**Product:** HEPA fan filter unit for cleanroom ceilings

**Who needs it and why**
- Cleanroom builders and makers of process tools need clean air falling past the work.
- The unit draws air from the void above and blows it down through its own HEPA filter.

**Must fit**
- Ceiling grid with a 1200 x 600 mm module. Footprint 1175 x 575 mm, ±1 mm. The grid's gasket bears on the outermost 20 mm of the underside, which must be flush.
- Also tool frames 574 mm wide, where it must not slide off sideways.
- Supply 220 to 230 V, 50 Hz, by a detachable cord: GB 1002 plug, IEC 60320 C13 connector.

**Targets**
- Height above the grid: 250 mm at most. Side projections: 10 mm at most.
- Mass: 26 kg at most. Two people lift it, but either handle may briefly carry it all.
- Filter class H13. Mean outlet speed at least 0.40 m/s with a clean filter, and two lower settings.
- Input: 140 W at most. Noise: 60 dB(A) at most.
- Earth path under 0.1 ohm.

**Use and service**
- Continuous duty, room air at 5 to 40 °C.
- Nothing that turns or sheds may lie downstream of the filter.
- It runs out of reach above the ceiling; the inlet must stop a hand.
- Fan and controls are serviced from above with the unit in place. The filter is changed without touching its media.

**Business**
- 3,000 a year; factory cost €200 at most, filter included.
- We are a mid-sized ventilation equipment maker with fabrication, machining, finishing and assembly. Regular suppliers cover castings, forgings, plastics, rubber, extrusions, spinnings, electronics, motors and filter media.

# The design

**What the brief turns into**

1. **Air.** A filter frame of 1170 x 570 mm, 20 mm wide all round, leaves an outlet of 1130 x 530 mm, or 0.60 m². The target of 0.40 m/s needs 0.24 m³/s. I aim for 0.45 m/s, 0.27 m³/s, at about 120 Pa. That is 0.27 × 120 = 32 W of air power, so a 70 W shaft leaves room for the losses of a simple fan.

2. **Lifting.** The unit comes to 23.7 kg, or 232 N. Each handle is designed for 250 N, with a factor of two for a jerk.

**Getting a fan and a filter under 250 mm**

3. **The motor sits inside the wheel.** The wheel is 82 mm high from eye to back disc and the motor 106 mm over its bearings. Stacked, with 45 mm of guard, 8 mm above the eye, 19 mm of air and a 35 mm filter, they need 295 mm. So the back disc rises in a dome over the motor, and the motor's lower end passes through its support plate. The housing is 170 mm deep and the unit 215 mm high.

4. **A slim filter inside the walls.** A 69 mm panel on the same seat would stand 34 mm out and use up 249 of the 250 mm. I take a 1170 x 570 x 35 mm panel, flush with the walls' lower edge, with a bought H13 ePTFE pack 25 mm deep.

**Moving the air**

5. **Backward-curved wheel, 315 mm.** A forward-curved wheel needs a full volute, which blows out on one side only, while this filter needs air at both ends. A 250 mm wheel at the same speed gives (250/315)² = 0.63 of the pressure, about 76 Pa, below the 90 Pa estimated for the clean filter. The wheel is PA6-GF30 with eleven blades, moulded over an aluminium hub, with a welded shroud. A spun aluminium ring leads air into its eye with a 3.1 mm running gap.

6. **Tapped capacitor motor.** An electronically commutated motor would save watts, but the 140 W limit does not require it and the €200 aim speaks against it. The four-pole motor takes 120 W at 1300 rpm. A rotary switch selects winding taps: off, high, middle, low. High comes first, so turning the knob from off starts the motor with full torque.

7. **Spreading the flow.** A plate 95 mm below the top blocks the straight way down. It stops 257 mm short of each end wall, and two rolled guides lead air toward those gaps. Forty-eight 32 mm holes feed the filter nearer the middle.

8. **Quiet mounting.** Four 15 x 8 mm chloroprene mounts carry the motor. Their lowest mode is estimated at 33 Hz, above the 22 Hz of full speed and below the 100 Hz hum.

**A light box that does not leak**

9. **Zinc-coated steel, 0.76 mm.** Top and walls are about 1.3 m² of sheet. At 1.2 mm they gain 1.3 × 0.44 × 7.85 = 4.5 kg, and the unit reaches 28.2 kg. The zinc needs no paint that could flake.

10. **Separate walls, riveted and sealed.** Inner angles can be spot-welded while each wall is still open to the tongs. Adhesive sealant closes the seams; welding them would burn off the zinc.

11. **Filter seal.** Angles inside the walls form a flat seat. A 10 mm foam gasket is squeezed to 6.2 mm, 38%. Clamps under the frame would foul the grid, so ten M3 screws enter from the sides, through the walls: eight into keys in the frame's corners, and one into a key in the middle of each long rail, which would otherwise bow out by about 1.3 mm.

12. **Corner tabs with two positions.** The corner screws also hold four flat tabs. One way round they stand 14 mm below the walls, 575 mm apart, and locate the unit on a 574 mm frame. Turned end for end they finish flush for the grid.

**Lifting by thin sheet**

13. The handle bolts sit 44 mm in from the end. If the 0.76 mm flange carried 250 N alone over 160 mm, it would see about 700 MPa. A 1.52 mm angle under it would see 250 × 42.5 / (160 × 1.52² / 6) = 172 MPa, which leaves little for a jerk. So the angle is 2.5 mm thick and sees 500 × 42 / (160 × 2.5² / 6) = 126 MPa at 500 N. Its leg runs 110 mm down the wall, to just above the filter seat; below a 30 mm leg the 0.76 mm wall would yield instead.

**Inlet and controls**

14. The guard is a folded tray, 360 mm square, with 8 mm square holes on 2.2 mm webs. Holes of 20 mm would stop a hand but let a finger through to the wheel, and whoever turns the knob is in reach. The finer holes need (22.2 / 10.2)² = 4.7 times as many punch hits and cut the open share from 81 to (8 / 10.2)² = 62%.

15. Knob, mains inlet, speed board and run capacitor sit in the guard with a flame-retardant ABS box, so they lift off together. Earth wires bond guard, top panel and motor.

**How it is made at 3,000 a year**

- Walls, seats, brackets, plate and channel: laser or turret punch, then press brake. There are three gauges and no press dies to pay off.
- Top panel and guard: turret punch, for their repeated holes. Large blanks are brushed by hand.
- Wheel, handles, knob and control box: injection moulded, with draft and cored walls.
- Hub: turned, with bore and seat in one chucking.
- Filter frame: sawn aluminium extrusions. The pack is potted in polyurethane, one side at a time.
- Bought: motor, mounts, capacitor, switch, inlet, cord, filter pack, screens and fasteners.

**Order of assembly**

1. Rivet guides and channel to the motor plate.
2. Spot-weld seats and brackets to the walls; rivet the walls round the plate.
3. Fit mounts and motor from above.
4. Gun the sealant, lay the top panel on it wet, rivet, and bolt on the handles.
5. Lower the wheel through the 320 mm opening; fit washer and screw.
6. Build up the guard; fit the inlet ring, connect the wires and screw the guard down.
7. Glue a key into the middle of each long rail, pot the filter and glue on its gaskets. Press the housing over it until both lie flush, then fit tabs and screws.
8. Test electrically, scan the outlet for leaks, stick a storage label on each end wall and tie on the cord.

**Check against the brief**

Not yet in the model below: the motor plug, the shims or tighter footprint for the tool frame, a bracket steel with a guaranteed yield strength, and the stronger corner notch. They hold up the release.

- Footprint: met, 1175 x 575 mm nominal; the ±1 mm is to be measured on the first units.
- Flush underside: met by calculation; held at the corners alone, the long filter rails would bow out by about 1.3 mm. The screw into the middle of each rail halves the span and leaves about 1.3 / 16 = 0.08 mm.
- Height: met, 215 of 250 mm in the grid.
- Side projection: met, 3.2 of 10 mm over the tab screws.
- Tool frame: to be tested; 0.5 mm of play each side at the nominal width, but none at the footprint's lower limit. Shims under the tabs, or a footprint held above that limit, must restore it before release.
- Mass: met, 23.7 of 26 kg; the 2.3 kg left is two thirds of the motor's assumed weight.
- Either handle carries the unit: 126 MPa in the bracket at 500 N, which is 500 / 232 = 2.2 times the weight. The bracket, and the wall and filter seat that hold its leg, are to be proved by a pull test at that load. DX51D has no guaranteed yield strength, so the bracket's steel must be ordered with one above 126 MPa.
- H13: the media is rated so; each unit is to be scanned.
- Outlet speed: to be tested; 0.45 m/s is an estimate. The test must include 220 V, where the motor has about (220 / 230)² = 0.91 of its torque.
- Lower settings: met, two.
- Supply and cord: met; a 230 V motor, a C14 inlet and a cord set with GB 1002 plug and C13 connector.
- Input: met by the motor's rating, 120 of 140 W.
- Noise: to be tested; estimated at 52 to 57 dB(A).
- Earth path and continuous running at 5 and 40 °C: to be tested; the motor's maker has yet to confirm its rating for continuous duty in 40 °C air.
- Nothing turning or shedding downstream: met; wheel and motor lie upstream, and below the media there are only the frame, its potting and a powder-coated screen.
- Inlet stops a hand: met, and the 8 mm holes keep a finger off the wheel too; its screw, the nearest turning part, lies 17 mm under the guard, and ISO 13857 asks for 15 mm behind an 8 mm square hole. The estimates of outlet speed and noise don't count the smaller open share of 62%, so both are to be tested with these holes.
- Service from above: met for the wheel and the controls; six screws free the guard and four the ring. Missed for the motor: its lead is taped under the channel, so the unit must come down and the filter come off first. A plug in that lead beside the motor, in reach once the wheel is off, would free it; room for it is to be worked out.
- Filter change: met; the unit comes down and ten screws release the framed panel.
- Cost: not costed; a priced parts list for 3,000 a year is needed to compare with the €200. The tapped motor, die-free sheet work and standard bought parts serve it.

**Weak spots**

- A sideways knock on a handle bracket may yield the end wall's corner notch from an estimated 117 N. The notch needs a larger radius or a doubling plate, not in the model yet, and then a test.
- Stood on one end, the unit tips at an estimated 6.7 degrees. It must be stored flat, and a label on both end walls says so.

design.py (build123d, millimetres) builds the pieces and their assembly, and ends with product, the parts list, where each made piece names the folder of its shop programs. Its other words: bodies: what moves as one, the first standing still; joins: how the copies of a body hold; joints: a tree, each at 0 in the pose drawn; after: joints that move first; holds_by: the pair that keeps a setting, or hand, or load; order: each copy with the way it comes from, and how far; show: about six seconds of the product at work; along: threaded on before the wire is fixed; in_place: wound, tied or threaded where it sits; yearly: how many are made in a year; spec: the ratings, loads, sizes and flows of such a product; harnesses: wires and cables with their ends, holds and runs, cut to length. Part 1 of 2:

FILE: design.py
import math

from build123d import *


# Sizes are those of the unit as it lies in a ceiling: the origin on the fan's axis in the top face, y along the length, z up.
# Housing
LENGTH, WIDTH, DEPTH = 1175, 575, 170
T, BEND_R = 0.76, 1  # zinc-coated sheet, inner bend radius
HEAVY_T, HEAVY_R = 1.52, 2  # the same for motor channel and face plate
FLANGE, END_FLANGE = 20, 58  # the end walls' top flanges reach under the handles
END_TOP = WIDTH - 2 * FLANGE - 1
BRACKET_L, BRACKET_LEG, BRACKET_T, BRACKET_R = 160, 110, 2.5, 2.5  # an angle under each handle; its leg ends just above the filter seat
EDGE = 9  # rivets from an edge
RIVET_HOLE, M3_HOLE, M4_HOLE, M6_HOLE = 3.3, 3.4, 4.5, 6.6
SIDE_TOP_RIVETS = (EDGE - LENGTH / 2, -16, LENGTH / 2 - EDGE)
END_TOP_RIVETS = (-139, 139)
CORNER_RIVETS = (10, 85)  # below the top face
WELD_NUT_H = 5  # under the top panel

# Corner tabs locate the unit on a tool's frame and keep the filter off the floor; turned end for end, they end flush with the walls for a ceiling grid
TAB_L, TAB_TOP, TAB_END, TAB_CHAMFER = 40, 156, 184, 2
TAB_SCREW, TAB_PITCH, TAB_Y = (TAB_TOP + DEPTH) / 2, TAB_L - 2 * EDGE, (LENGTH - TAB_L) / 2
TAB_SCREWS = [(TAB_SCREW, end * TAB_Y + side * TAB_PITCH / 2) for end in (-1, 1) for side in (-1, 1)]  # they run on into the filter's corner keys
LUG_H, DIMPLE_D, DIMPLE_H = 20, 6.5, 0.8  # each corner lap ends in a lug, whose dimples centre the filter

# Filter: a slim 1170 x 570 HEPA panel with a screen on both faces, flush with the walls' edge
FILTER_L, FILTER_W, FILTER_H = 1170, 570, 35
FILTER_TOP, FILTER_MIDDLE, INSET = DEPTH - FILTER_H, DEPTH - FILTER_H / 2, (WIDTH - FILTER_W) / 2
GASKET_W, GASKET_T, GASKET_GAP = 8, 10, 6.2  # drawn free; it is squeezed 38%
GASKET_IN, BUTT = 6, 1  # from the housing's outline; each butt joint is pressed
LONG_GASKET, SHORT_GASKET = LENGTH - 2 * (GASKET_IN + GASKET_W - BUTT), WIDTH - 2 * GASKET_IN
RAIL_W, RAIL_BOX, RAIL_WALL = 20, 12, 1.5
CHAMBER_W, CHAMBER_H = RAIL_BOX - 2 * RAIL_WALL, FILTER_H - 2 * RAIL_WALL
KEY_LEG, KEY_T, KEY_H, KEY_THREAD, KEY_TAP = 40, CHAMBER_W - 0.3, CHAMBER_H - 0.3, 3, 10
KEY_SCREWS = [(y - (FILTER_L - RAIL_BOX) / 2, row * (down - FILTER_MIDDLE)) for down, y in TAB_SCREWS[2:] for row in (-1, 1)]  # two rows, for left and right corners
RAIL_KEY_L, RAIL_SCREW, RAIL_DIMPLE = 20, (FILTER_MIDDLE, 0), T + DIMPLE_H  # a screw holds the middle of each long rail; a dimple in the wall bridges the gap
SCREEN_L, SCREEN_W = FILTER_L - 2 * RAIL_BOX, FILTER_W - 2 * RAIL_BOX
MESH_L, MESH_W, MESH_STRAND, MESH_T = 60, 30, 2, 0.6  # coarser than the screen's diamonds
POTTING, POTTING_H, PACK_GAP = 6, FILTER_H - 2 * (RAIL_WALL + MESH_T), 2  # the pack's edges lie 4 deep in polyurethane
PACK_L, PACK_W, PACK_H = SCREEN_L - 2 * PACK_GAP, SCREEN_W - 2 * PACK_GAP, 25
PLEATS, PLEAT_TIP = 191, 3  # half as many pleats as the pack has

# Seat: four angles inside the walls make a flat frame for the filter's gasket
SEAT, SEAT_LEG, SEAT_W = FILTER_TOP - GASKET_GAP, 16, 20
LONG_SEAT, SHORT_SEAT = LENGTH - 2 * (T + SEAT_W) - 1, WIDTH - 2 * (2 * T + BEND_R)
SEAT_RIVETS = [(122, y) for y in (-82, 82)]  # below the top face, along the side wall; they also carry the motor channel
BEAD_W, BEAD_H = 6, 3  # adhesive sealant along every seam; it also bonds the top panel between its rivets

# Motor plate, its channel and the two scroll guides
DECK, DECK_L, DECK_W, DECK_FLANGE, DECK_LIP = 95, 660, WIDTH - 2 * T, 15, 8
DECK_RIVETS = [(102, y) for y in (-318, 0, 318)]
AIR_HOLE, AIR_PITCH, AIR_ROWS, AIR_COLUMNS = 32, 42, (255, 297), 12  # outside the scrolls; they feed the middle of the filter
AIR_HOLES = [((k - (AIR_COLUMNS - 1) / 2) * AIR_PITCH, end * y) for end in (-1, 1) for y in AIR_ROWS for k in range(AIR_COLUMNS)]
CHANNEL_L, CHANNEL_W, CHANNEL_H, CHANNEL_BRIM = 556, 200, 16, 15
HANGER_W, HANGER_H, HANGER_SPAN = 24, SEAT - DECK - 2 * T - BEND_R, WIDTH - 4 * T  # two at each end of the channel
CHANNEL_RIVETS = [(x, y) for x in (-270, 270) for y in (-82, 82)]
WEB = DECK + T + HEAVY_T
MOTOR_HOLE, LEAD_NOTCH, LEAD_NOTCH_W = 121, 84, 18  # the motor's lead passes the notch, and cooling air the gap
GROMMET_HOLE, CABLE_HOLE, HEAD_HOLE = 10, 20, 9
GUIDE_START, GUIDE_R = (50, 183), 150
GUIDE_LEGS = [(115, 160), (156, 200), (140, 245)]  # length, heading
GUIDE_FEET, FOOT_W, FOOT_L = (24, 78, 129), 22, 17  # along each leg; the last has a foot on the plate only

# Guard
GUARD, GUARD_H, GUARD_FOOT = 360, 45, 16
GUARD_SCREWS = [(side * (GUARD / 2 + EDGE), y) for side in (-1, 1) for y in (-150, 0, 150)]
GUARD_WALL = GUARD - 2 * T - 0.4
TONGUES, TONGUE_W, TONGUE_H, SLOT = [(x, (GUARD - T) / 2) for x in (-116, -74)], 12, 3, (13.5, 1.8)  # carry the push on the inlet
GUARD_EARTH = (98, 12)  # stud in the side wall next to the knob
GRILLE_HOLE, GRILLE_PITCH, GRILLE_R = 8, 10.2, 156  # the holes keep a finger off the wheel; all lie within the radius

# Inlet ring and impeller
FAN_HOLE, RING_D, RING_T, RING_PCD = 320, 350, 0.91, 336
THROAT, RING_R, RING_DROP, RING_NOSE, RING_BORE = 222, 10, 13, 2, 220
WHEEL_D, WHEEL_WALL, DISC = 315, 3, 8 - DECK  # DISC: the back disc's upper face
DOME = [(21, 20), (64, -20), (90, DISC)]  # radius and height: crown, flank, foot
DOME_INSIDE = [(20, 16), (61, -21), (87.3, DISC - WHEEL_WALL)]
ROOT_R = 1.5  # where dome and blades meet the back disc
VENT_D, VENT_PCD = 9, 76  # air from the plenum passes the motor and leaves by the crown
CROWN, CROWN_UNDER = DOME[0][1], DOME_INSIDE[0][1]
BLADES, BLADE_T, BLADE_R, BLADE_WRAP, BLADE_DRAFT = 11, 3.6, 260, 24, 1
BLADE_IN, BLADE_OUT, BLADE_TONGUE, GROOVE_PLAY = 120, 154, 1, 0.3
SHROUD, EYE, EYE_R, EYE_TOP = -22, 230, 12, -8  # SHROUD: its underside
HUB_D, HUB_NECK, HUB_BODY, HUB_FLATS, HUB_BORE = 28, 23, 20, 18, 10
HUB_LOW, HUB_FLANGE, HUB_TOP = 2, 13, 22
KEY_W, KEY_L, KEY_SEAT, KEYWAY, KEYWAY_W, KEY_Z = 3, 8, 3.2, 6.4, 3.04, 7.5  # DIN 6885; seat and keyway from the axis
WHEEL_POSE = -45

# Motor, mounts and run capacitor
MOTOR_D, MOTOR_FRONT, MOTOR_REAR, MOTOR_SHOULDER, BEARING_D, BEARING_H = 115, -13, -113, 14, 34, 3
SHAFT_D, SHAFT_TOP, SHAFT_THREAD, SHAFT_TAP, SHAFT_WASHER_T = 12, HUB_TOP - 1, 5, 9.3, 2
MOUNT_PCD, MOUNT_D, MOUNT_H, MOUNT_PLATE, MOUNT_STUD, EAR_T = 144, 15, 8, 1.5, 10, 3  # lowest mode 33 Hz: over top speed, under the mains hum
EAR = MOUNT_H - DECK
CAP_L, CAP_W, CAP_T, CAP_EAR, CAP_EAR_T = 47, 34, 20, 29.5, 2.5
CABLE_AT, BUSH_D, BUSH_FLATS, BUSH_BORE = (-166, 76), 11.1, 10, 6.8
EARTH_AT, FLANGE_NUT_H, EARTH_RINGS = (-160, 140), 4.6, 1.6

# Handles
HANDLE_L, HANDLE_W, HANDLE_H, HANDLE_PITCH, HANDLE_IN = 138, 23, 38, 117, 44
GRIP_L, GRIP_H, GRIP_RIBS, HANDLE_WALL, HANDLE_SEAT, HANDLE_LIP, HANDLE_WELL = 99, 26, 24, 3, 12, 22, (12.5, 16)
LABEL_L, LABEL_H, LABEL_T = 100, 50, 0.2  # on both end walls: the unit is to be stored flat

# Controls, in a face plate on the guard's upper wall
KNOB_X, INLET_X, CONTROL_Z, BOX_SCREWS = -137, -93, 21.5, (-161, -70)
PLATE_X, PLATE_L, PLATE_W, PLATE_R = sum(BOX_SCREWS) / 2, 106, 38, 2
CONTROL_WINDOW = (78, 24)  # in the guard, under the face plate
SPEEDS, DETENT = 3, 90  # the knob clicks from off to high, middle and low
TICK_IN, TICK_L, TICK_W, TICK_DEPTH = 13.5, 3, 0.15, 0.3  # one for each of its places
INLET_CUT, INLET_FLANGE, INLET_FLANGE_T = (27.5, 20), (33, 25), 4.5  # IEC 60320 C14 inlet
INLET_TABS, INLET_BEHIND = {"L": (-7, -2), "N": (7, -2), "PE": (0, 2)}, 18
KNOB_D, KNOB_SKIRT, KNOB_H, KNOB_FLUTES, KNOB_WALL, KNOB_SOCKET, KNOB_GAP = 23, 25, 17, 6, 2.5, 9, 1
KNOB_SCREW, KNOB_SCREW_L, KNOB_SCREW_Z = 3, 8, 10
SWITCH_SHAFT, SWITCH_FLAT, SWITCH_BUSH, SWITCH_HOLE, SWITCH_AXIS = 6, 1.5, 7, 7.3, 12.5  # flat and board from the axis
# Control box and speed board: x from the knob toward the near corner, z down from the box's back
BOX_PLAN = [(40, 0), (-76, 0), (-76, -44), (-2, -125), (-2, -170), (40, -170)]
BOX_H, BOX_WALL, BOX_DRAFT, BOX_R = 40.5, 2.5, 1, 1.5
BOX_WINDOW, STUD_WINDOW, WINDOW_SILL, SHUT_OFF = 78, 36, 5, 4  # SHUT_OFF: the lean of an opening's sides
BOX_AXIS = GUARD_H - T - BEND_R - CONTROL_Z
BOX_EAR = BOX_WALL - (BOX_AXIS - BOX_WALL - 1) * math.tan(math.radians(BOX_DRAFT))  # the front wall under the nuts
BOX_HOLES = [(KNOB_X - x, BOX_AXIS) for x in BOX_SCREWS]
BOARD_L, BOARD_W, BOARD_T, BOARD_AT = 68, 54, 1.6, (2, -31)
BOARD_Z = BOX_AXIS - SWITCH_AXIS - BOARD_T
BOARD_SCREWS, FUSE_AT, BOARD_HOLE = [(-27.5, -53.5), (31.5, -53.5)], (-23, -29), 2.7
CAP_SCREW, CAP_BOSS = (19, -162), (CAP_T - CAP_EAR_T) / 2  # the run capacitor lies in the box's tail
SWITCH_PINS, PIN_HOLE = [(x, -12) for x in (-7.5, -2.5, 2.5, 7.5)], 1.3  # common, high, middle, low

CORD_D, HANK_SPANS = 6.2, 12
HANK = [(22, 567, 28), (36, 564, 30), (52, 558, 37), (72, 546, 48), (96, 533, 56), (127, 523, 61), (152, 512, 63), (164, 494, 65), (157, 477, 66),
        (139, 469, 66), (116, 473, 66), (94, 489, 65), (73, 514, 64), (50, 532, 63), (24, 541, 63), (0, 546, 63), (-16, 558, 62), (-13, 574, 61),
        (4, 576, 60), (28, 562, 59), (51, 546, 58), (73, 534, 57), (95, 524, 57), (123, 513, 57), (140, 496, 57), (137, 476, 57), (119, 464, 57),
        (97, 470, 57), (76, 496, 56), (47, 525, 56), (20, 534, 55), (-6, 541, 55), (-26, 554, 54), (-32, 570, 53), (-19, 585, 52), (1, 584, 51),
        (24, 570, 50), (48, 550, 49), (68, 534, 49), (90, 520, 49), (115, 507, 49), (129, 490, 49), (123, 476, 49), (106, 478, 49), (87, 496, 49),
        (67, 519, 49), (45, 538, 47), (20, 557, 42), (-3, 574, 41), (-24, 575, 41), (-30, 557, 41.5), (-8, 541, 41.5), (17, 531, 41.5),
        (40, 523, 42), (58, 511, 37), (68, 494, 28)]
PLUG_D, PLUG_T, PLUG_NECK, PLUG_TILT = 35, 20, 33, 14
TIE_W, TIE_T = 3.6, 1.2
TIE_PLANE = Plane((36, 538, GRIP_H), x_dir=(1, 3, 0), z_dir=(3, -1, -1))
TIE_LOOP = [(-6.6, -0.7), (17, -0.7), (27.9, 3.6), (27.5, 12), (15.2, 36.7), (-2, 43.3), (-11.3, 34), (-16.4, 16.5)]

LOW = (Align.CENTER, Align.CENTER, Align.MIN)
HIGH = (Align.CENTER, Align.CENTER, Align.MAX)
FLIP = Rot(180, 0, 0)


def polar(radius, angle):
    return Vector(radius, 0).rotate(Axis.Z, angle)


MOUNTS = [polar(MOUNT_PCD / 2, 45 + 90 * k) for k in range(4)]
RING_SCREWS = [polar(RING_PCD / 2, 90 * k) for k in range(4)]
HANDLE_BOLTS = [(side * HANDLE_PITCH / 2, end * (LENGTH / 2 - HANDLE_IN)) for end in (1, -1) for side in (-1, 1)]
GUIDE_PATH = [sum((polar(*leg) for leg in GUIDE_LEGS[:k]), Vector(GUIDE_START)) for k in range(len(GUIDE_LEGS) + 1)]
FEET = [Pos(start) * Rot(0, 0, heading) * Pos(along, 0) for start, (_, heading), along in zip(GUIDE_PATH, GUIDE_LEGS, GUIDE_FEET)]
HALVES = [Rot(0, 0, 0), Rot(0, 0, 180)]
GUIDE_RIVETS = [(half * foot * Pos(0, -EDGE)).position for half in HALVES for foot in FEET[:-1]]
TAIL_RIVETS = [(half * FEET[-1] * Pos(0, -EDGE)).position for half in HALVES]
LEAD_WAY = Vector(CABLE_AT).normalized()
# A wall's own axes: x down from the top face, y along the wall, z inward from its outer face.
SIDES = [half * Pos(WIDTH / 2, 0) * Rot(0, 90, 0) * FLIP for half in HALVES]
ENDS = [half * Rot(0, 0, 90) * Pos(LENGTH / 2, 0) * Rot(0, 90, 0) * FLIP for half in HALVES]
TOP_RIVETS = [(wall * Pos(0, y, EDGE)).position for wall in SIDES for y in SIDE_TOP_RIVETS] + GUIDE_RIVETS
END_RIVETS = [(wall * Pos(0, y, EDGE)).position for wall in ENDS for y in END_TOP_RIVETS]
LAP_RIVETS = [(x, end * (LENGTH / 2 - EDGE)) for end in (-1, 1) for x in CORNER_RIVETS]
BRACKET_AT, SEAT_AT, GUIDE_AT = Pos(2 * T, 0, T), Pos(SEAT, 0, T), Pos(0, 0, -(DECK + T) / 2)
POTTING_AT, PACK_AT = Pos(FILTER_MIDDLE, 0, INSET + RAIL_BOX), Pos(-PACK_W / 2, 0, PACK_H / 2 - FILTER_MIDDLE)


def folded(*points, t=T, r=BEND_R):
    """Section of a sheet whose middle runs through the points."""
    with BuildSketch() as section:
        with BuildLine():
            FilletPolyline(*points, radius=r + t / 2)
        trace(line_width=t)
    return section.sketch


def channel_section(width, height, t=T, r=BEND_R):
    half = (width - t) / 2
    return folded((-half, height), (-half, t / 2), (half, t / 2), (half, height), t=t, r=r)


def edges_at(builder, z):
    return builder.edges().filter_by(lambda e: all(abs((e @ k).Z - z) < 0.01 for k in (0, 0.5, 1)))


def bush_hole():
    with BuildSketch() as hole:
        Circle(BUSH_D / 2)
        Rectangle(BUSH_FLATS, 2 * BUSH_D, mode=Mode.INTERSECT)
    return hole.sketch


def motor_hole():
    with BuildSketch() as hole:
        Circle(MOTOR_HOLE / 2)
        SlotCenterPoint(LEAD_WAY * MOTOR_HOLE / 2, LEAD_WAY * (LEAD_NOTCH - LEAD_NOTCH_W / 2), LEAD_NOTCH_W)
        fillet([v for v in hole.vertices() if Vector(v).length < MOTOR_HOLE / 2 + 1 and v.Y > 1], 3)
    return hole.sketch


def grille():
    """The middles of the guard's holes."""
    reach = int(GRILLE_R / GRILLE_PITCH)
    places = [(i * GRILLE_PITCH, j * GRILLE_PITCH) for j in range(-reach, reach + 1) for i in range(-reach, reach + 1)]
    return [(x, y) for x, y in places if math.hypot(abs(x) + GRILLE_HOLE / 2, abs(y) + GRILLE_HOLE / 2) <= GRILLE_R]


def make_top_panel():
    with BuildPart() as panel:
        with BuildSketch():
            Rectangle(WIDTH, LENGTH)
            Circle(FAN_HOLE / 2, mode=Mode.SUBTRACT)
            with Locations(CABLE_AT):
                add(bush_hole(), mode=Mode.SUBTRACT)
            with Locations(*TONGUES):
                Rectangle(*SLOT, mode=Mode.SUBTRACT)
        extrude(amount=-T)
        for places, d in ((TOP_RIVETS + END_RIVETS, RIVET_HOLE), (HANDLE_BOLTS, M6_HOLE), ([EARTH_AT] + GUARD_SCREWS + RING_SCREWS, M4_HOLE)):
            with Locations(*places):
                Hole(d / 2)
    return panel.part


def make_side_wall():
    with BuildPart() as wall:
        with BuildSketch(Plane.XZ):
            add(folded((1.5 * T, FLANGE), (1.5 * T, T / 2), (DEPTH, T / 2)))
        extrude(amount=LENGTH / 2, both=True)
        with Locations(*LAP_RIVETS, *DECK_RIVETS, *SEAT_RIVETS):
            Hole(RIVET_HOLE / 2)
        with Locations(*TAB_SCREWS):
            Hole(M4_HOLE / 2)  # wide, for the scatter of the filter's length
        for z, mode in ((T, Mode.ADD), (0, Mode.SUBTRACT)):
            with Locations((*RAIL_SCREW, z)):
                Cone(DIMPLE_D / 2 + 2 * RAIL_DIMPLE, DIMPLE_D / 2, RAIL_DIMPLE, align=LOW, mode=mode)
        with Locations(RAIL_SCREW):
            Hole(M3_HOLE / 2)
        with Locations(Plane.YZ), Locations(*[(y, EDGE) for y in SIDE_TOP_RIVETS]):
            Hole(RIVET_HOLE / 2)
    return wall.part


def make_end_wall():
    corner, lap = 2 * T + BEND_R, WIDTH / 2 - T
    with BuildPart() as wall:
        for top, width in ((corner, FLANGE), (DEPTH - LUG_H, TAB_L)):  # laps and lugs lie inside the side walls
            with BuildSketch(Plane.YZ.offset(top)):
                add(channel_section(2 * lap, width))
            extrude(amount=DEPTH - top, dir=(1, 0, 0))
        with BuildSketch(Plane.XZ):
            add(folded((1.5 * T, END_FLANGE), (1.5 * T, T / 2), (DEPTH, T / 2)))
        extrude(amount=END_TOP / 2, both=True)
        for face, mode in ((lap - T, Mode.ADD), (lap, Mode.SUBTRACT)):
            with Locations(*[Pos(TAB_SCREW, side * face, z) * Rot(side * 90, 0, 0) for side in (-1, 1) for z in (EDGE, TAB_L - EDGE)]):
                Cone(DIMPLE_D / 2 + DIMPLE_H, DIMPLE_D / 2, DIMPLE_H, align=LOW, mode=mode)
        with Locations(Plane.XZ), Locations((TAB_SCREW, EDGE), (TAB_SCREW, TAB_L - EDGE)):
            Hole(M4_HOLE / 2)
        with Locations(Plane.XZ), Locations(*[(x, EDGE) for x in CORNER_RIVETS]):
            Hole(RIVET_HOLE / 2)
        with Locations(Plane.YZ), Locations(*[(y, EDGE) for y in END_TOP_RIVETS]):
            Hole(RIVET_HOLE / 2)
        with Locations(Plane.YZ), Locations((0, HANDLE_IN)), GridLocations(HANDLE_PITCH, 0, 2, 1):
            Hole(M6_HOLE / 2)
    return wall.part


def make_handle_bracket():
    middle = BRACKET_T / 2
    with BuildPart() as bracket:
        with BuildSketch(Plane.XZ):
            add(folded((middle, END_FLANGE - T), (middle, middle), (BRACKET_LEG, middle), t=BRACKET_T, r=BRACKET_R))
        extrude(amount=BRACKET_L / 2, both=True)
        with Locations(Plane.YZ), Locations((0, HANDLE_IN - T)), GridLocations(HANDLE_PITCH, 0, 2, 1):
            Hole(M6_HOLE / 2)
    return bracket.part


def make_short_seat(length=SHORT_SEAT):
    with BuildPart() as seat:
        with BuildSketch(Plane.XZ):
            add(folded((-SEAT_LEG, T / 2), (-T / 2, T / 2), (-T / 2, SEAT_W)))
        extrude(amount=length / 2, both=True)
    return seat.part


def make_long_seat():
    with BuildPart() as seat:
        add(make_short_seat(LONG_SEAT))
        with Locations((-SEAT, 0)), Locations(*SEAT_RIVETS):
            Hole(M4_HOLE / 2)  # wide, for the scatter of the welding jig
    return seat.part


def make_corner_tab():
    with BuildPart() as tab:
        with Locations(((TAB_TOP + TAB_END) / 2 - TAB_SCREW, 0)):
            Box(TAB_END - TAB_TOP, TAB_L, T, align=LOW)
        chamfer(tab.edges().filter_by(Axis.Z), TAB_CHAMFER)
        with GridLocations(0, TAB_PITCH, 1, 2):
            Hole(M3_HOLE / 2)
    return tab.part


def make_motor_plate():
    with BuildPart() as plate:
        with BuildSketch(Plane.XZ):
            add(channel_section(DECK_W, DECK_FLANGE), rotation=180)
        extrude(amount=DECK_L / 2 - T - BEND_R, both=True)
        with BuildSketch(Plane.YZ):
            add(channel_section(DECK_L, DECK_LIP), rotation=180)
        extrude(amount=DECK_W / 2 - T - BEND_R, both=True)
        for places, d in ((AIR_HOLES, AIR_HOLE), (MOUNTS, M4_HOLE), (CHANNEL_RIVETS + GUIDE_RIVETS + TAIL_RIVETS, RIVET_HOLE), ([CABLE_AT], GROMMET_HOLE)):
            with Locations(*places):
                Hole(d / 2)
        with Locations(Plane.YZ), Locations(*[(y, DECK - down) for down, y in DECK_RIVETS]):
            Hole(RIVET_HOLE / 2)
        extrude(motor_hole(), amount=-T, mode=Mode.SUBTRACT)
    return plate.part


def make_motor_channel():
    leg, brim, top, low = (CHANNEL_W - HEAVY_T) / 2, CHANNEL_W / 2 + CHANNEL_BRIM, -HEAVY_T / 2, HEAVY_T / 2 - CHANNEL_H
    with BuildPart() as channel:
        with BuildSketch(Plane.YZ):
            add(folded((-brim, low), (-leg, low), (-leg, top), (leg, top), (leg, low), (brim, low), t=HEAVY_T, r=HEAVY_R))
        extrude(amount=CHANNEL_L / 2, both=True)
        with BuildSketch(*[Plane.XZ.offset(y) for _, y in SEAT_RIVETS]):
            add(channel_section(HANGER_SPAN, HANGER_H, HEAVY_T, HEAVY_R), rotation=180)
        extrude(amount=HANGER_W / 2, both=True)
        for places, d in ((MOUNTS, M4_HOLE), (CHANNEL_RIVETS, RIVET_HOLE), (TAIL_RIVETS, HEAD_HOLE), ([CABLE_AT], CABLE_HOLE)):
            with Locations(*places):
                Hole(d / 2)
        with Locations(Plane.YZ), Locations(*[(y, DECK + T - down) for down, y in SEAT_RIVETS]):
            Hole(RIVET_HOLE / 2)
        extrude(motor_hole(), amount=-HEAVY_T, mode=Mode.SUBTRACT)
    return channel.part


def make_air_guide():
    height = DECK - T
    with BuildPart() as guide:
        with BuildSketch():
            add(folded(*GUIDE_PATH, r=GUIDE_R))
        extrude(amount=height / 2 - T - BEND_R, both=True)
        for foot in FEET:
            with BuildSketch(Plane(foot * Pos(0, T / 2) * Plane.YZ.location)):
                add(channel_section(height, FOOT_L), rotation=90)
                if foot is FEET[-1]:
                    split(bisect_by=Plane.XZ)
            extrude(amount=FOOT_W / 2, both=True)
        with Locations(*FEET), Locations((0, -EDGE)):
            Hole(RIVET_HOLE / 2)
    return guide.part


def make_guard():
    side, top, corner = (GUARD - T) / 2, GUARD_H - T / 2, T + BEND_R
    with BuildPart() as guard:
        with BuildSketch(Plane.XZ):
            add(folded((-GUARD / 2 - GUARD_FOOT, T / 2), (-side, T / 2), (-side, top), (side, top), (side, T / 2), (GUARD / 2 + GUARD_FOOT, T / 2)))
        extrude(amount=GUARD_WALL / 2, both=True)
        with Locations((0, 0, GUARD_H)), GridLocations(GUARD, GUARD, 2, 2):
            Box(2 * corner, 2 * corner, 2 * corner, mode=Mode.SUBTRACT)  # corner reliefs
        with BuildSketch(Plane.YZ):
            add(folded((-side, 0), (-side, top), (side, top), (side, 0)))
        extrude(amount=GUARD / 2 - corner, both=True)
        with GridLocations(0, 2 * side, 1, 2):
            Box(GUARD_WALL, T, GUARD_H - corner, align=LOW)
        with Locations(*TONGUES):
            Box(TONGUE_W, T, TONGUE_H, align=HIGH)
        with Locations(*GUARD_SCREWS):
            Hole(M4_HOLE / 2)
        with BuildSketch(Plane.XY.offset(GUARD_H)):
            with Locations(*grille()):
                Rectangle(GRILLE_HOLE, GRILLE_HOLE)
        extrude(amount=-T, mode=Mode.SUBTRACT)
        with BuildSketch(Plane.XZ.offset(-GUARD / 2)), Locations((0, CONTROL_Z)):
            with Locations((PLATE_X, 0)):
                Rectangle(*CONTROL_WINDOW)
            with Locations(*[(x, 0) for x in BOX_SCREWS]):
                Circle(M3_HOLE / 2)
        extrude(amount=T, mode=Mode.SUBTRACT)
        with Locations(Plane.YZ.offset(-side)), Locations(GUARD_EARTH):
            Cylinder(M4_HOLE / 2, T, mode=Mode.SUBTRACT)
    return guard.part


def face_plate_blank():
    with BuildSketch() as blank:
        RectangleRounded(PLATE_L, PLATE_W, PLATE_R)
        with Locations((PLATE_X - INLET_X, 0)):
            Rectangle(*INLET_CUT, mode=Mode.SUBTRACT)
        with Locations((PLATE_X - KNOB_X, 0)):
            Circle(SWITCH_HOLE / 2, mode=Mode.SUBTRACT)
        with Locations(*[(PLATE_X - x, 0) for x in BOX_SCREWS]):
            Circle(M3_HOLE / 2, mode=Mode.SUBTRACT)
    return blank.sketch


def make_face_plate():
    with BuildPart() as plate:
        extrude(face_plate_blank(), amount=-HEAVY_T)
        with Locations((PLATE_X - KNOB_X, 0)), PolarLocations(TICK_IN + TICK_L / 2, SPEEDS + 1):
            Box(TICK_L, TICK_W, TICK_DEPTH, align=HIGH, mode=Mode.SUBTRACT)
    return plate.part


def make_inlet_ring():
    throat, lip = (THROAT + RING_T) / 2, -RING_DROP - RING_T / 2
    with BuildPart() as ring:
        with BuildSketch(Plane.XZ):
            with BuildLine():
                FilletPolyline((throat - RING_R, lip), (throat, lip), (throat, RING_T / 2), (RING_D / 2, RING_T / 2), radius=[r + RING_T / 2 for r in (RING_NOSE, RING_R)])
            trace(line_width=RING_T)
        revolve(axis=Axis.Z)
        Hole(RING_BORE / 2)
        with Locations(*RING_SCREWS):
            Hole(M4_HOLE / 2)
    return ring.part


def blades(thickness=BLADE_T):
    """Backward-curved for a wheel that turns anticlockwise, seen from the inlet."""
    with BuildPart() as row:
        with BuildSketch(Plane.XY.offset(DISC)):
            with BuildLine(mode=Mode.PRIVATE):
                camber = RadiusArc(polar(BLADE_IN, 0), polar(BLADE_OUT, -BLADE_WRAP), BLADE_R)
            with PolarLocations(0, BLADES):
                SlotArc(camber, thickness)
        extrude(amount=SHROUD + BLADE_TONGUE - DISC, taper=BLADE_DRAFT)
    return row.part


def make_hub():
    with BuildPart() as hub:
        for d, low, high in ((HUB_BODY, HUB_LOW, HUB_FLANGE), (HUB_D, HUB_FLANGE, CROWN_UNDER), (HUB_NECK, CROWN_UNDER, CROWN), (HUB_D, CROWN, HUB_TOP)):
            with Locations((0, 0, low)):
                Cylinder(d / 2, high - low, align=LOW)
        chamfer(hub.edges().sort_by(Axis.Z)[0], 0.5)
        with Locations((0, 0, CROWN_UNDER)), GridLocations(0, HUB_FLATS + HUB_D, 1, 2):
            Box(HUB_D, HUB_D, HUB_TOP, align=LOW, mode=Mode.SUBTRACT)  # two flats drive the moulding
        Hole(HUB_BORE / 2)
        with Locations((KEYWAY / 2, 0)):
            Box(KEYWAY, KEYWAY_W, HUB_TOP, align=LOW, mode=Mode.SUBTRACT)
    return hub.part


def dome_room():
    with BuildPart() as room:
        with BuildSketch(Plane.XZ):
            with BuildLine():
                ThreePointArc(*DOME_INSIDE)
                Polyline(DOME_INSIDE[0], (0, CROWN_UNDER), (0, DISC - WHEEL_WALL), DOME_INSIDE[-1])
            make_face()
        revolve(axis=Axis.Z)
    return room.part


def make_impeller():
    with BuildPart() as wheel:
        with BuildSketch(Plane.XZ):
            with BuildLine():
                ThreePointArc(*DOME)
                Polyline(DOME[-1], (WHEEL_D / 2, DISC), (WHEEL_D / 2, DISC - WHEEL_WALL), (0, DISC - WHEEL_WALL), (0, CROWN), DOME[0])
            make_face()
        revolve(axis=Axis.Z)
        add(dome_room(), mode=Mode.SUBTRACT)
        with PolarLocations(VENT_PCD / 2, BLADES, 180):
            Cone(VENT_D / 2 - 0.6, VENT_D / 2 + 0.6, 2 * CROWN, mode=Mode.SUBTRACT)
        with BuildSketch(Plane.XY.offset(CROWN_UNDER)):  # moulded round the hub's neck
            Circle(HUB_NECK / 2)
            Rectangle(HUB_D, HUB_FLATS, mode=Mode.INTERSECT)
        extrude(amount=CROWN - CROWN_UNDER, mode=Mode.SUBTRACT)
        add(blades())
        fillet(edges_at(wheel, DISC).sort_by(SortBy.LENGTH)[:-1], ROOT_R)
    return wheel.part


def make_shroud():
    eye, land = (EYE + WHEEL_WALL) / 2, SHROUD + WHEEL_WALL / 2
    with BuildPart() as shroud:
        with BuildSketch(Plane.XZ):
            add(folded((eye, EYE_TOP), (eye, land), (WHEEL_D / 2, land), t=WHEEL_WALL, r=EYE_R - WHEEL_WALL))
        revolve(axis=Axis.Z)
        add(blades(BLADE_T + 2 * GROOVE_PLAY), mode=Mode.SUBTRACT)  # grooves locate the blades for welding
    return shroud.part


def arch(length=GRIP_L, height=GRIP_H, slope=90 - SHUT_OFF, radius=3):
    """A handle's outline, or the opening under its grip."""
    with BuildSketch() as outline:
        Trapezoid(length, height, slope, align=(Align.CENTER, Align.MIN))
        fillet(outline.vertices().group_by(Axis.Y)[-1], radius)
    return outline.sketch


def make_handle():
    with BuildPart() as handle:
        with BuildSketch():
            Rectangle(2 * HANDLE_L, HANDLE_W)
        extrude(amount=HANDLE_H, taper=1)
        with BuildSketch(Plane.XZ):
            add(arch(HANDLE_L, HANDLE_H, 84, 20))
        extrude(amount=HANDLE_W, both=True, mode=Mode.INTERSECT)
        fillet(handle.edges().filter_by(lambda e: abs(e.center().Y) > 1 and e.center().Z > 1), 4)
        with BuildSketch(Plane.XZ):
            add(arch())
        extrude(amount=HANDLE_W, both=True, mode=Mode.SUBTRACT)
        with BuildSketch(Plane.XY.offset(GRIP_H - 5)), GridLocations(GRIP_RIBS, 0, 4, 1):  # cored between ribs
            RectangleRounded(GRIP_RIBS - 1.7, HANDLE_WELL[1], 2)
        extrude(amount=HANDLE_H - GRIP_H + 5 - HANDLE_WALL, taper=0.6, mode=Mode.SUBTRACT)
        fillet(edges_at(handle, HANDLE_H - HANDLE_WALL), HANDLE_WALL / 2)
        with BuildSketch(), GridLocations(HANDLE_PITCH, 0, 2, 1):  # each foot is cored round a bolt sleeve
            RectangleRounded(14, 17, 2)
        extrude(amount=HANDLE_SEAT - HANDLE_WALL, taper=1, mode=Mode.SUBTRACT)
        with BuildSketch(Plane.XY.offset(HANDLE_SEAT)), GridLocations(HANDLE_PITCH, 0, 2, 1):  # wells for the bolt heads
            RectangleRounded(*HANDLE_WELL, 4)
        extrude(amount=HANDLE_H, taper=-0.6, mode=Mode.SUBTRACT)
        with BuildSketch(Plane.XY.offset(HANDLE_LIP)), GridLocations(HANDLE_L, 0, 2, 1):  # their outer lips end on a land
            Rectangle(HANDLE_L - HANDLE_PITCH, HANDLE_WELL[0])
        extrude(amount=HANDLE_H, taper=-3, mode=Mode.SUBTRACT)
        with GridLocations(HANDLE_PITCH, 0, 2, 1):
            Cone(5.3, 5.5, HANDLE_SEAT, align=LOW)
            Cone(M6_HOLE / 2 + 0.15, M6_HOLE / 2, HANDLE_SEAT, align=LOW, mode=Mode.SUBTRACT)
        fillet(edges_at(handle, HANDLE_SEAT - HANDLE_WALL), 0.6)
    return handle.part


def knob_moulding():
    with BuildPart() as knob:
        Cone(KNOB_D / 2, KNOB_D / 2 - 0.5, KNOB_H, align=LOW)
        fillet(knob.edges().sort_by(Axis.Z)[-1], 1)
        with PolarLocations(KNOB_D / 2 + 3, KNOB_FLUTES):
            Cone(4.2, 5, KNOB_H, align=LOW, mode=Mode.SUBTRACT)
        Cone(KNOB_SKIRT / 2, KNOB_SKIRT / 2 - 0.1, KNOB_WALL, align=LOW)
        Cone(8.3, 7.8, KNOB_H - KNOB_WALL, align=LOW, mode=Mode.SUBTRACT)  # hollow over the bush nut
        with BuildSketch(Plane.XY.offset(KNOB_H - KNOB_WALL)):  # a boss for a 6 mm D shaft, and a rib for the set screw
            Circle(4.5)
            Rectangle(5, 9, align=(Align.CENTER, Align.MAX))
        extrude(amount=-KNOB_SOCKET, taper=1)
        Cone(SWITCH_SHAFT / 2 + 0.14, SWITCH_SHAFT / 2, KNOB_H - KNOB_WALL, align=LOW, mode=Mode.SUBTRACT)
        with Locations((0, KNOB_D / 4, KNOB_H)):
            Box(1.2, 7, 0.8, mode=Mode.SUBTRACT)  # pointer
    return knob.part


def make_knob():
    with BuildPart() as knob:
        add(knob_moulding())
        with Locations(Plane.XZ), Locations((0, KNOB_SCREW_Z)):
            Cylinder(KNOB_SCREW / 2, KNOB_D, align=LOW, mode=Mode.SUBTRACT)
    return knob.part


def box_room():
    """The inside of the control box, with a window for the switch and the inlet and one for the earth stud."""
    with BuildPart() as room:
        with BuildSketch(Plane.XY.offset(BOX_WALL)):
            Polygon(*BOX_PLAN, align=None)
            offset(amount=-BOX_WALL)
            fillet(vertices(), 2)
        extrude(amount=BOX_H, taper=-BOX_DRAFT)
        fillet(edges_at(room, BOX_WALL), BOX_R)
        with BuildSketch(Plane.XY.offset(WINDOW_SILL)):
            with Locations((KNOB_X - PLATE_X, 0)):
                Rectangle(BOX_WINDOW, 4 * BOX_WALL)
            with Locations((BOX_PLAN[0][0], GUARD_EARTH[0] - GUARD / 2 + T)):
                Rectangle(4 * BOX_WALL, STUD_WINDOW)
        extrude(amount=BOX_H, taper=-SHUT_OFF)
    return room.part


def make_control_box():
    with BuildPart() as box:
        with BuildSketch() as plan:
            Polygon(*BOX_PLAN, align=None)
            fillet(plan.vertices().sort_by(Axis.Y)[:-2], 2 + BOX_WALL)
        extrude(amount=BOX_H, taper=-BOX_DRAFT)
        split(bisect_by=Plane.XZ)  # the front lies flat on the guard's wall
        fillet(edges_at(box, 0).sort_by(Axis.Y)[:-1], BOX_R + BOX_WALL)
        add(box_room(), mode=Mode.SUBTRACT)
        with Locations(Plane.XZ), Locations(*BOX_HOLES):
            Cylinder(M3_HOLE / 2, 2 * BOX_WALL, mode=Mode.SUBTRACT)
        with Locations((0, 0, BOX_WALL)), Locations(*BOARD_SCREWS):
            Cone(2.6, 2.5, BOARD_Z - BOX_WALL, align=LOW)
        with Locations((0, 0, BOARD_Z)), Locations(*BOARD_SCREWS):
            Cone(0.82, 0.88, 5.8, align=HIGH, mode=Mode.SUBTRACT)
        with Locations((*CAP_SCREW, BOX_WALL)):
            Cone(3.6, 3.5, CAP_BOSS, align=LOW)
            Cone(1.33, 1.43, CAP_BOSS, align=LOW, mode=Mode.SUBTRACT)
    return box.part


def make_speed_board():
    with BuildPart() as board:
        with Locations(BOARD_AT):
            Box(BOARD_L, BOARD_W, BOARD_T, align=LOW)
        with Locations(*BOARD_SCREWS, FUSE_AT):
            Hole(BOARD_HOLE / 2)
        with Locations(*SWITCH_PINS):
            Hole(PIN_HOLE / 2)
    return board.part


def rail_section():
    """Double-walled, so that it carries the gasket's load from one screwed key to the next."""
    with BuildSketch() as section:
        Rectangle(FILTER_H, RAIL_W, align=(Align.CENTER, Align.MIN))
        with Locations((0, RAIL_BOX)):
            Rectangle(FILTER_H - 2 * RAIL_WALL, RAIL_W, align=(Align.CENTER, Align.MIN), mode=Mode.SUBTRACT)
        with Locations((0, RAIL_BOX / 2)):
            Rectangle(CHAMBER_H, CHAMBER_W, mode=Mode.SUBTRACT)
    return section.sketch


def make_short_rail(length=FILTER_W):
    with BuildPart() as rail:
        with BuildSketch(Plane.XZ):
            add(rail_section())
        extrude(amount=length / 2, both=True)
        with BuildSketch(Plane.YZ):  # mitres
            Trapezoid(length, RAIL_W, 45, align=(Align.CENTER, Align.MIN))
        extrude(amount=FILTER_H, both=True, mode=Mode.INTERSECT)
    return rail.part


def make_long_rail():
    with BuildPart() as rail:
        add(make_short_rail(FILTER_L))
        with Locations((-FILTER_MIDDLE, 0)), Locations(*TAB_SCREWS, RAIL_SCREW):
            Cylinder(M3_HOLE / 2, RAIL_WALL, align=LOW, mode=Mode.SUBTRACT)
    return rail.part


def make_short_potting(length=SCREEN_W - 2 * POTTING, wall=ENDS[0]):
    with BuildPart() as potting:
        Box(POTTING_H, length, POTTING, align=LOW)
        add((wall * POTTING_AT).inverse() * PACK_AT * make_filter_pack(), mode=Mode.SUBTRACT)
    return potting.part


def make_long_potting():
    return make_short_potting(SCREEN_L, SIDES[0])


def make_corner_key():
    with BuildPart() as key:
        with BuildSketch(), Locations((KEY_T / 2, KEY_T / 2)):
            Rectangle(KEY_LEG, KEY_T, align=Align.MAX)
            Rectangle(KEY_T, KEY_LEG, align=Align.MAX)
        extrude(amount=KEY_H / 2, both=True)
        with Locations(Plane.YZ.offset(KEY_T / 2)), Locations(*KEY_SCREWS):
            Hole(KEY_THREAD / 2, KEY_TAP)
    return key.part


def make_rail_key():
    with BuildPart() as key:
        Box(KEY_H, RAIL_KEY_L, KEY_T)
        Hole(KEY_THREAD / 2)
    return key.part


def make_short_gasket(length=SHORT_GASKET):
    with BuildPart() as strip:
        Box(GASKET_T, length, GASKET_W)
    return strip.part


def make_long_gasket():
    return make_short_gasket(LONG_GASKET)


# Bought parts
def make_filter_pack():
    folds = [(PACK_L * (k / PLEATS - 1) / 2, (PLEAT_TIP - PACK_H) * (k % 2)) for k in range(2 * PLEATS + 1)]
    with BuildPart() as pack:
        with BuildSketch(Plane.YZ):
            Polygon(*[(y, z - PLEAT_TIP) for y, z in folds], *folds[::-1], align=None)
        extrude(amount=PACK_W)
    return pack.part


def make_seam_sealant():
    wide, long = WIDTH - 2 * T, LENGTH - 2 * T
    sheets = [(SIDES, make_side_wall()), (SIDES, SEAT_AT * make_long_seat()), (ENDS, make_end_wall()),
              (ENDS, SEAT_AT * make_short_seat()), (ENDS, BRACKET_AT * make_handle_bracket()), (HALVES, GUIDE_AT * make_air_guide())]
    with BuildPart() as bead:  # square beads for the gunned fillets
        with Locations((0, 0, -T)):
            with GridLocations(WIDTH - 2 * FLANGE, 0, 2, 1):  # top panel to side flanges
                Box(2 * BEAD_W, long, BEAD_H, align=HIGH)
            with GridLocations(0, LENGTH - 2 * END_FLANGE, 1, 2):  # and to end flanges
                Box(END_TOP, 2 * BEAD_W, BEAD_H, align=HIGH)
            with GridLocations(wide - FLANGE, long - FLANGE, 2, 2):  # over the corner reliefs
                Box(FLANGE, FLANGE, BEAD_H, align=HIGH)
            with GridLocations(wide - BEAD_H, LENGTH - 2 * FLANGE, 2, 2):  # down the laps
                Box(BEAD_H, BEAD_W, SEAT, align=HIGH)
        with Locations((0, 0, T - SEAT)):
            with GridLocations(wide - BEAD_H, 0, 2, 1):  # seats to walls
                Box(BEAD_H, long, BEAD_H, align=HIGH)
            with GridLocations(0, long - BEAD_H, 1, 2):
                Box(wide, BEAD_H, BEAD_H, align=HIGH)
            with GridLocations(wide - SEAT_W, LONG_SEAT, 2, 2):  # wiped flush between the seats, where the gasket crosses
                Box(SEAT_W, BEAD_H, T, align=HIGH)
        add([wall * sheet for walls, sheet in sheets for wall in walls], mode=Mode.SUBTRACT)
    return bead.solids().sort_by(SortBy.VOLUME)[-1]


def make_face_screen():
    w, l = (MESH_W - MESH_STRAND) / 2, MESH_L / 2 - MESH_STRAND
    across, along = int(SCREEN_W / MESH_W) - 1, int(SCREEN_L / MESH_L) - 1
    middles = [(i * MESH_W / 2, j * MESH_L / 2) for i in range(-across, across + 1) for j in range(-along, along + 1) if (i + j) % 2]
    diamonds = [Wire.make_polygon([(x - w, y), (x, y + l), (x + w, y), (x, y - l)]) for x, y in middles]
    with BuildPart() as screen:
        extrude(Face(Wire.make_rect(SCREEN_W, SCREEN_L), diamonds), MESH_T, dir=(0, 0, 1))
    return screen.part


def make_motor():
    with BuildPart() as motor:
        with Locations((0, 0, (MOTOR_FRONT + MOTOR_REAR) / 2)):
            Cylinder(MOTOR_D / 2, MOTOR_FRONT - MOTOR_REAR)
            fillet(motor.edges().sort_by(Axis.Z)[-1], MOTOR_SHOULDER)
            fillet(motor.edges().sort_by(Axis.Z)[0], 4)
            Cylinder(BEARING_D / 2, MOTOR_FRONT - MOTOR_REAR + 2 * BEARING_H)
        with BuildSketch(Plane.XY.offset(EAR)):
            Circle(MOTOR_D / 2 + 2)
            with PolarLocations(0, 2, 45, 180):
                SlotCenterToCenter(MOUNT_PCD, MOUNT_D)
            with Locations(*MOUNTS):
                Circle(M4_HOLE / 2, mode=Mode.SUBTRACT)
        extrude(amount=EAR_T)
        with Locations((0, 0, MOTOR_REAR)):
            Cylinder(SHAFT_D / 2 + 0.05, -MOTOR_REAR, align=LOW, mode=Mode.SUBTRACT)
    return motor.part


def make_shaft_key():
    with BuildPart() as key:
        with BuildSketch(Plane.YZ):
            SlotOverall(KEY_L, KEY_W, rotation=90)
        extrude(amount=KEY_W)
    return key.part


def make_motor_shaft():
    with BuildPart() as shaft:
        for d, low, high in ((SHAFT_D, MOTOR_REAR, HUB_LOW), (HUB_BORE - 0.02, HUB_LOW, SHAFT_TOP)):
            with Locations((0, 0, low)):
                Cylinder(d / 2, high - low, align=LOW)
        chamfer(shaft.edges().sort_by(Axis.Z)[-1], 0.8)
        with Locations((0, 0, SHAFT_TOP)):
            Hole(SHAFT_THREAD / 2, SHAFT_TAP)
        with Locations((KEY_SEAT, 0, KEY_Z)):
            add(make_shaft_key(), mode=Mode.SUBTRACT)
    return shaft.part


def make_mount_stud():
    with BuildPart() as stud:
        Cylinder(MOUNT_D / 2 - 0.3, MOUNT_PLATE, align=LOW)
        Cylinder(4 / 2, MOUNT_STUD, align=HIGH)
    return stud.part


def make_mount_rubber():
    with BuildPart() as rubber:
        Cylinder(MOUNT_D / 2, MOUNT_H - 2 * MOUNT_PLATE)
    return rubber.part


def make_run_capacitor():
    with BuildPart() as case:
        Box(CAP_L, CAP_W, CAP_T, align=LOW)
        fillet(case.edges().filter_by(Axis.Y), 1)
        with BuildSketch(Plane.XY.offset(CAP_BOSS)), Locations((CAP_EAR - 5, 0)):
            RectangleRounded(20, 12, 4)
        extrude(amount=CAP_EAR_T)
        with Locations((CAP_EAR, 0)):
            Hole(4.3 / 2)
    return case.part


def make_cable_bush():
    with BuildPart() as bush:
        Cylinder(BUSH_D / 2 - 0.1, 1, align=HIGH)
        with Locations((0, 0, -9)):
            Cone(BUSH_D / 2 - 0.9, BUSH_D / 2 + 0.5, 8.9 - T, align=LOW)  # snaps behind the sheet
        Box(BUSH_FLATS - 0.2, 20, 20, mode=Mode.INTERSECT)
        Cylinder(14 / 2, 6, align=LOW)
        Hole(BUSH_BORE / 2)
    return bush.part


def make_grommet():
    with BuildPart() as grommet:
        with Locations((0, 0, 1), (0, 0, -2)):
            Cylinder(14 / 2, 2)
        fillet(grommet.edges().filter_by(GeomType.CIRCLE), 0.8)
        Cylinder(GROMMET_HOLE / 2, 1, align=HIGH)
        Hole(7 / 2)
        fillet(grommet.edges(Select.LAST).filter_by(GeomType.CIRCLE), 0.4)
    return grommet.part


def make_power_inlet():
    w, h = INLET_CUT
    with BuildPart() as inlet:
        with BuildSketch():
            RectangleRounded(*INLET_FLANGE, 2)
        extrude(amount=INLET_FLANGE_T)
        fillet(edges_at(inlet, INLET_FLANGE_T), 0.8)
        with BuildSketch():
            RectangleRounded(w - 0.4, h - 0.4, 1)
        extrude(amount=-INLET_BEHIND)
        with BuildSketch(Plane.XY.offset(INLET_FLANGE_T)) as mouth:
            Rectangle(24.6, 16.6)
            chamfer(mouth.vertices().group_by(Axis.Y)[-1], 5)
        extrude(amount=-16.5, mode=Mode.SUBTRACT)
        with Locations(*INLET_TABS.values()):
            with Locations((0, 0, INLET_FLANGE_T - 1.5)):
                Box(2, 4, 15.5, align=HIGH)
            with Locations((0, 0, -INLET_BEHIND)):
                Box(0.8, 6.3, 8, align=HIGH)
        with BuildSketch(Plane.XZ):  # snaps
            Polygon((w / 2 - 0.5, -HEAVY_T - 7), (w / 2 + 0.7, -HEAVY_T - 0.1), (w / 2 - 0.5, -HEAVY_T - 0.1), align=None)
            mirror(about=Plane.YZ)
        extrude(amount=4, both=True)
    return inlet.part


def make_speed_switch():
    with BuildPart() as body:
        Cylinder(20 / 2, 16, align=HIGH)  # the detent, with the contact wafer behind it
        with Locations((0, 6, SWITCH_PINS[0][1] - T)):
            Box(19, 10, 3)
        with Locations(*[(x, 0, z - T) for x, z in SWITCH_PINS]):
            Box(1, SWITCH_AXIS + BOARD_T + 1.5, 0.5, align=(Align.CENTER, Align.MIN, Align.CENTER))
        Cylinder(SWITCH_BUSH / 2, 5, align=LOW)
        Cylinder(SWITCH_SHAFT / 2 + 0.05, 12, mode=Mode.SUBTRACT)
        with Locations((0, 0, -3)):
            Cylinder(6.1, 2.1, mode=Mode.SUBTRACT)
    return body.part


def make_switch_shaft():
    with BuildPart() as shaft:
        with Locations((0, 0, -5.9)):
            Cylinder((SWITCH_SHAFT - 0.04) / 2, 21.9, align=LOW)
        with Locations((0, 0, -3)):
            Cylinder(6, 2)  # detent wheel
        with Locations((0, -SWITCH_FLAT - SWITCH_SHAFT / 2, 6)):
            Box(SWITCH_SHAFT, SWITCH_SHAFT, 10, align=LOW, mode=Mode.SUBTRACT)
    return shaft.part


def make_mains_cord():
    with BuildPart() as cord:
        with BuildLine():
            hank = Spline(*[Vector(p) - Vector(HANK[0]) for p in HANK], tangents=[(1, 0, 0), polar(1, PLUG_TILT - 90)], tangent_scalars=[1, 1])
        with BuildSketch(Plane.YZ):
            Circle(CORD_D / 2)
        sweep(path=Wire([hank.trim(k / HANK_SPANS, (k + 1) / HANK_SPANS) for k in range(HANK_SPANS)]))
    return cord.part


def make_mains_plug():
    with BuildPart() as plug:
        with BuildSketch() as face:
            with Locations((0, -PLUG_NECK)):
                Rectangle(PLUG_D, PLUG_D)
            chamfer(face.vertices().group_by(Axis.Y)[0], 10)
            fillet(face.vertices(), 8)
        extrude(amount=PLUG_T / 2, both=True)
        fillet(plug.faces().sort_by(Axis.Z)[0].edges(), 4)
        with Locations(Plane.XZ):
            Cone(6, 7.5, PLUG_NECK, align=LOW)
    return plug.part


def make_plug_blade():
    with BuildPart() as blade:  # GB 1002, 10 A
        Box(6.3, 1.5, 18, align=LOW)
        chamfer(blade.edges().filter_by(Axis.Y).group_by(Axis.Z)[-1], 1.5)
    return blade.part


def make_cord_connector():
    with BuildPart() as connector:  # IEC 60320 C13, behind the hank
        Cone(4.5, 6, 11, align=LOW)
        with BuildSketch(Plane.XY.offset(11)):
            RectangleRounded(25, 17, 3)
        extrude(amount=24)
        with BuildSketch(Plane.XY.offset(35)) as nose:
            Rectangle(23, 15.5)
            chamfer(nose.vertices().group_by(Axis.Y)[-1], 5)
            with Locations((-7, -2), (7, -2), (0, 2)):
                Rectangle(2.5, 5, mode=Mode.SUBTRACT)
        extrude(amount=18)
    return connector.part


def make_cord_tie():
    with BuildPart() as tie:
        with BuildSketch(mode=Mode.PRIVATE) as bundle:
            Polygon(*TIE_LOOP, align=None)
            fillet(bundle.vertices(), 1)
        with BuildSketch():
            offset(bundle.sketch, TIE_T)
            with Locations(Vector(TIE_LOOP[0]) + Vector(8, -2.5)):
                Rectangle(6.4, 4.6)  # ratchet head
            add(bundle.sketch, mode=Mode.SUBTRACT)
        extrude(amount=TIE_W / 2, both=True)
    return tie.part


def make_rivet(grip):
    with BuildPart() as rivet:
        with BuildSketch(Plane.XZ):
            with BuildLine():
                Polyline((3.35, 0.45), (3.35, 0), (1.6, 0), (1.6, -grip), (2.1, -grip), (2.3, -grip - 1.3), (1.5, -grip - 4), (0, -grip - 4), (0, 0.4), (1, 0.4), (1, 1.3))
                RadiusArc((1, 1.3), (3.35, 0.45), 5)
            make_face()
        revolve(axis=Axis.Z)
    return rivet.part

def make_shaft_screw():
    with BuildPart() as screw:
        with BuildSketch(Plane.XZ):
            with BuildLine():
                Polyline((4.75, 0.4), (4.75, 0), (0, 0), (0, 2.75), (1.9, 2.75))
                RadiusArc((1.9, 2.75), (4.75, 0.4), 5.3)
            make_face()
        revolve(axis=Axis.Z)
        Cylinder(SHAFT_THREAD / 2, 10, align=HIGH)
        chamfer(screw.edges().sort_by(Axis.Z)[0], 0.6)
        with BuildSketch(Plane.XY.offset(2.75)):
            RegularPolygon(3 / 2, 6, major_radius=False)
        extrude(amount=-1.6, mode=Mode.SUBTRACT)
    return screw.part


def make_pan_screw(d, length, head, height, pointed=False):
    with BuildPart() as screw:
        Cylinder(head / 2, height, align=LOW)
        fillet(screw.edges().sort_by(Axis.Z)[-1], height / 2)
        Cylinder(d / 2, length, align=HIGH)
        chamfer(screw.edges().sort_by(Axis.Z)[0], d * (0.4 if pointed else 0.12))
        with Locations((0, 0, height)), PolarLocations(0, 2, 0, 180):
            Box(head / 2, d / 5, height, mode=Mode.SUBTRACT)
    return screw.part


def make_handle_bolt():
    with BuildPart() as bolt:
        Cylinder(10 / 2, 6, align=LOW)
        Cylinder(6 / 2, 25, align=HIGH)
        with BuildSketch(Plane.XY.offset(6)):
            RegularPolygon(5 / 2, 6, major_radius=False)
        extrude(amount=-3.3, mode=Mode.SUBTRACT)
    return bolt.part


def make_set_screw():
    with BuildPart() as screw:
        Cylinder(KNOB_SCREW / 2, KNOB_SCREW_L, align=HIGH)
        chamfer(screw.edges().sort_by(Axis.Z)[0], 0.5)
        with BuildSketch():
            RegularPolygon(1.5 / 2, 6, major_radius=False)
        extrude(amount=-2, mode=Mode.SUBTRACT)
    return screw.part


def make_nut(d, flats, height, flange=0):
    with BuildPart() as nut:
        with BuildSketch():
            RegularPolygon(flats / 2, 6, major_radius=False)
        extrude(amount=height)
        if flange:
            Cylinder(flange / 2, d / 5, align=LOW)
        Hole(d / 2)
    return nut.part


def make_lock_nut(d, flats, height, overall):
    with BuildPart() as nut:
        add(make_nut(d, flats, height))
        Cylinder(0.45 * flats, overall, align=LOW)  # holds the nylon ring
        Hole(d / 2)
    return nut.part


def make_weld_nut():
    with BuildPart() as nut:
        Cylinder(14 / 2, 0.8, align=LOW)
        Cylinder(6 / 2, WELD_NUT_H, align=LOW)
        Hole(4 / 2)
    return nut.part


def make_storage_label():
    with BuildPart() as label:
        Box(LABEL_H, LABEL_L, LABEL_T, align=HIGH)
    return label.part


def make_washer(bore, d, t):
    with BuildPart() as washer:
        Cylinder(d / 2, t, align=LOW)
        Hole(bore / 2)
    return washer.part


UNIT = Pos(0, 0, LENGTH / 2) * Rot(90, 0, 0)
WHEEL = UNIT * Rot(0, 0, WHEEL_POSE)
PANEL = UNIT * Pos(KNOB_X, GUARD / 2 + HEAVY_T, CONTROL_Z) * Rot(-90, 0, 180)  # on the face plate
INLET = PANEL * Pos(KNOB_X - INLET_X, 0)
BOX = UNIT * Pos(KNOB_X, GUARD / 2 - T, CONTROL_Z + BOX_AXIS) * Rot(0, 180, 0)
CAPACITOR = BOX * Pos(*CAP_SCREW, BOX_WALL) * Rot(0, 0, -90) * Pos(-CAP_EAR, 0)
PLUG = UNIT * Pos(HANK[-1]) * Rot(0, 0, PLUG_TILT)
KEY_AT = Pos((FILTER_W - RAIL_BOX) / 2, (FILTER_L - RAIL_BOX) / 2)
PANEL_STUD, GUARD_STUD = UNIT * Pos(EARTH_AT), UNIT * Pos(T - GUARD / 2, *GUARD_EARTH) * Rot(0, 90, 0)
COVERS = [Pos(p) * Pos(0, 0, t) for row, t in ((RING_SCREWS, RING_T), (GUARD_SCREWS, T)) for p in row]
WASHER_T, LOCK_WASHER_T = 1.6, 0.9

if __name__ == "__main__":
    side_wall, end_wall, long_seat, short_seat = make_side_wall(), make_end_wall(), make_long_seat(), make_short_seat()
    air_guide, handle_bracket, corner_tab, handle = make_air_guide(), make_handle_bracket(), make_corner_tab(), make_handle()
    long_rail, short_rail, corner_key = make_long_rail(), make_short_rail(), make_corner_key()
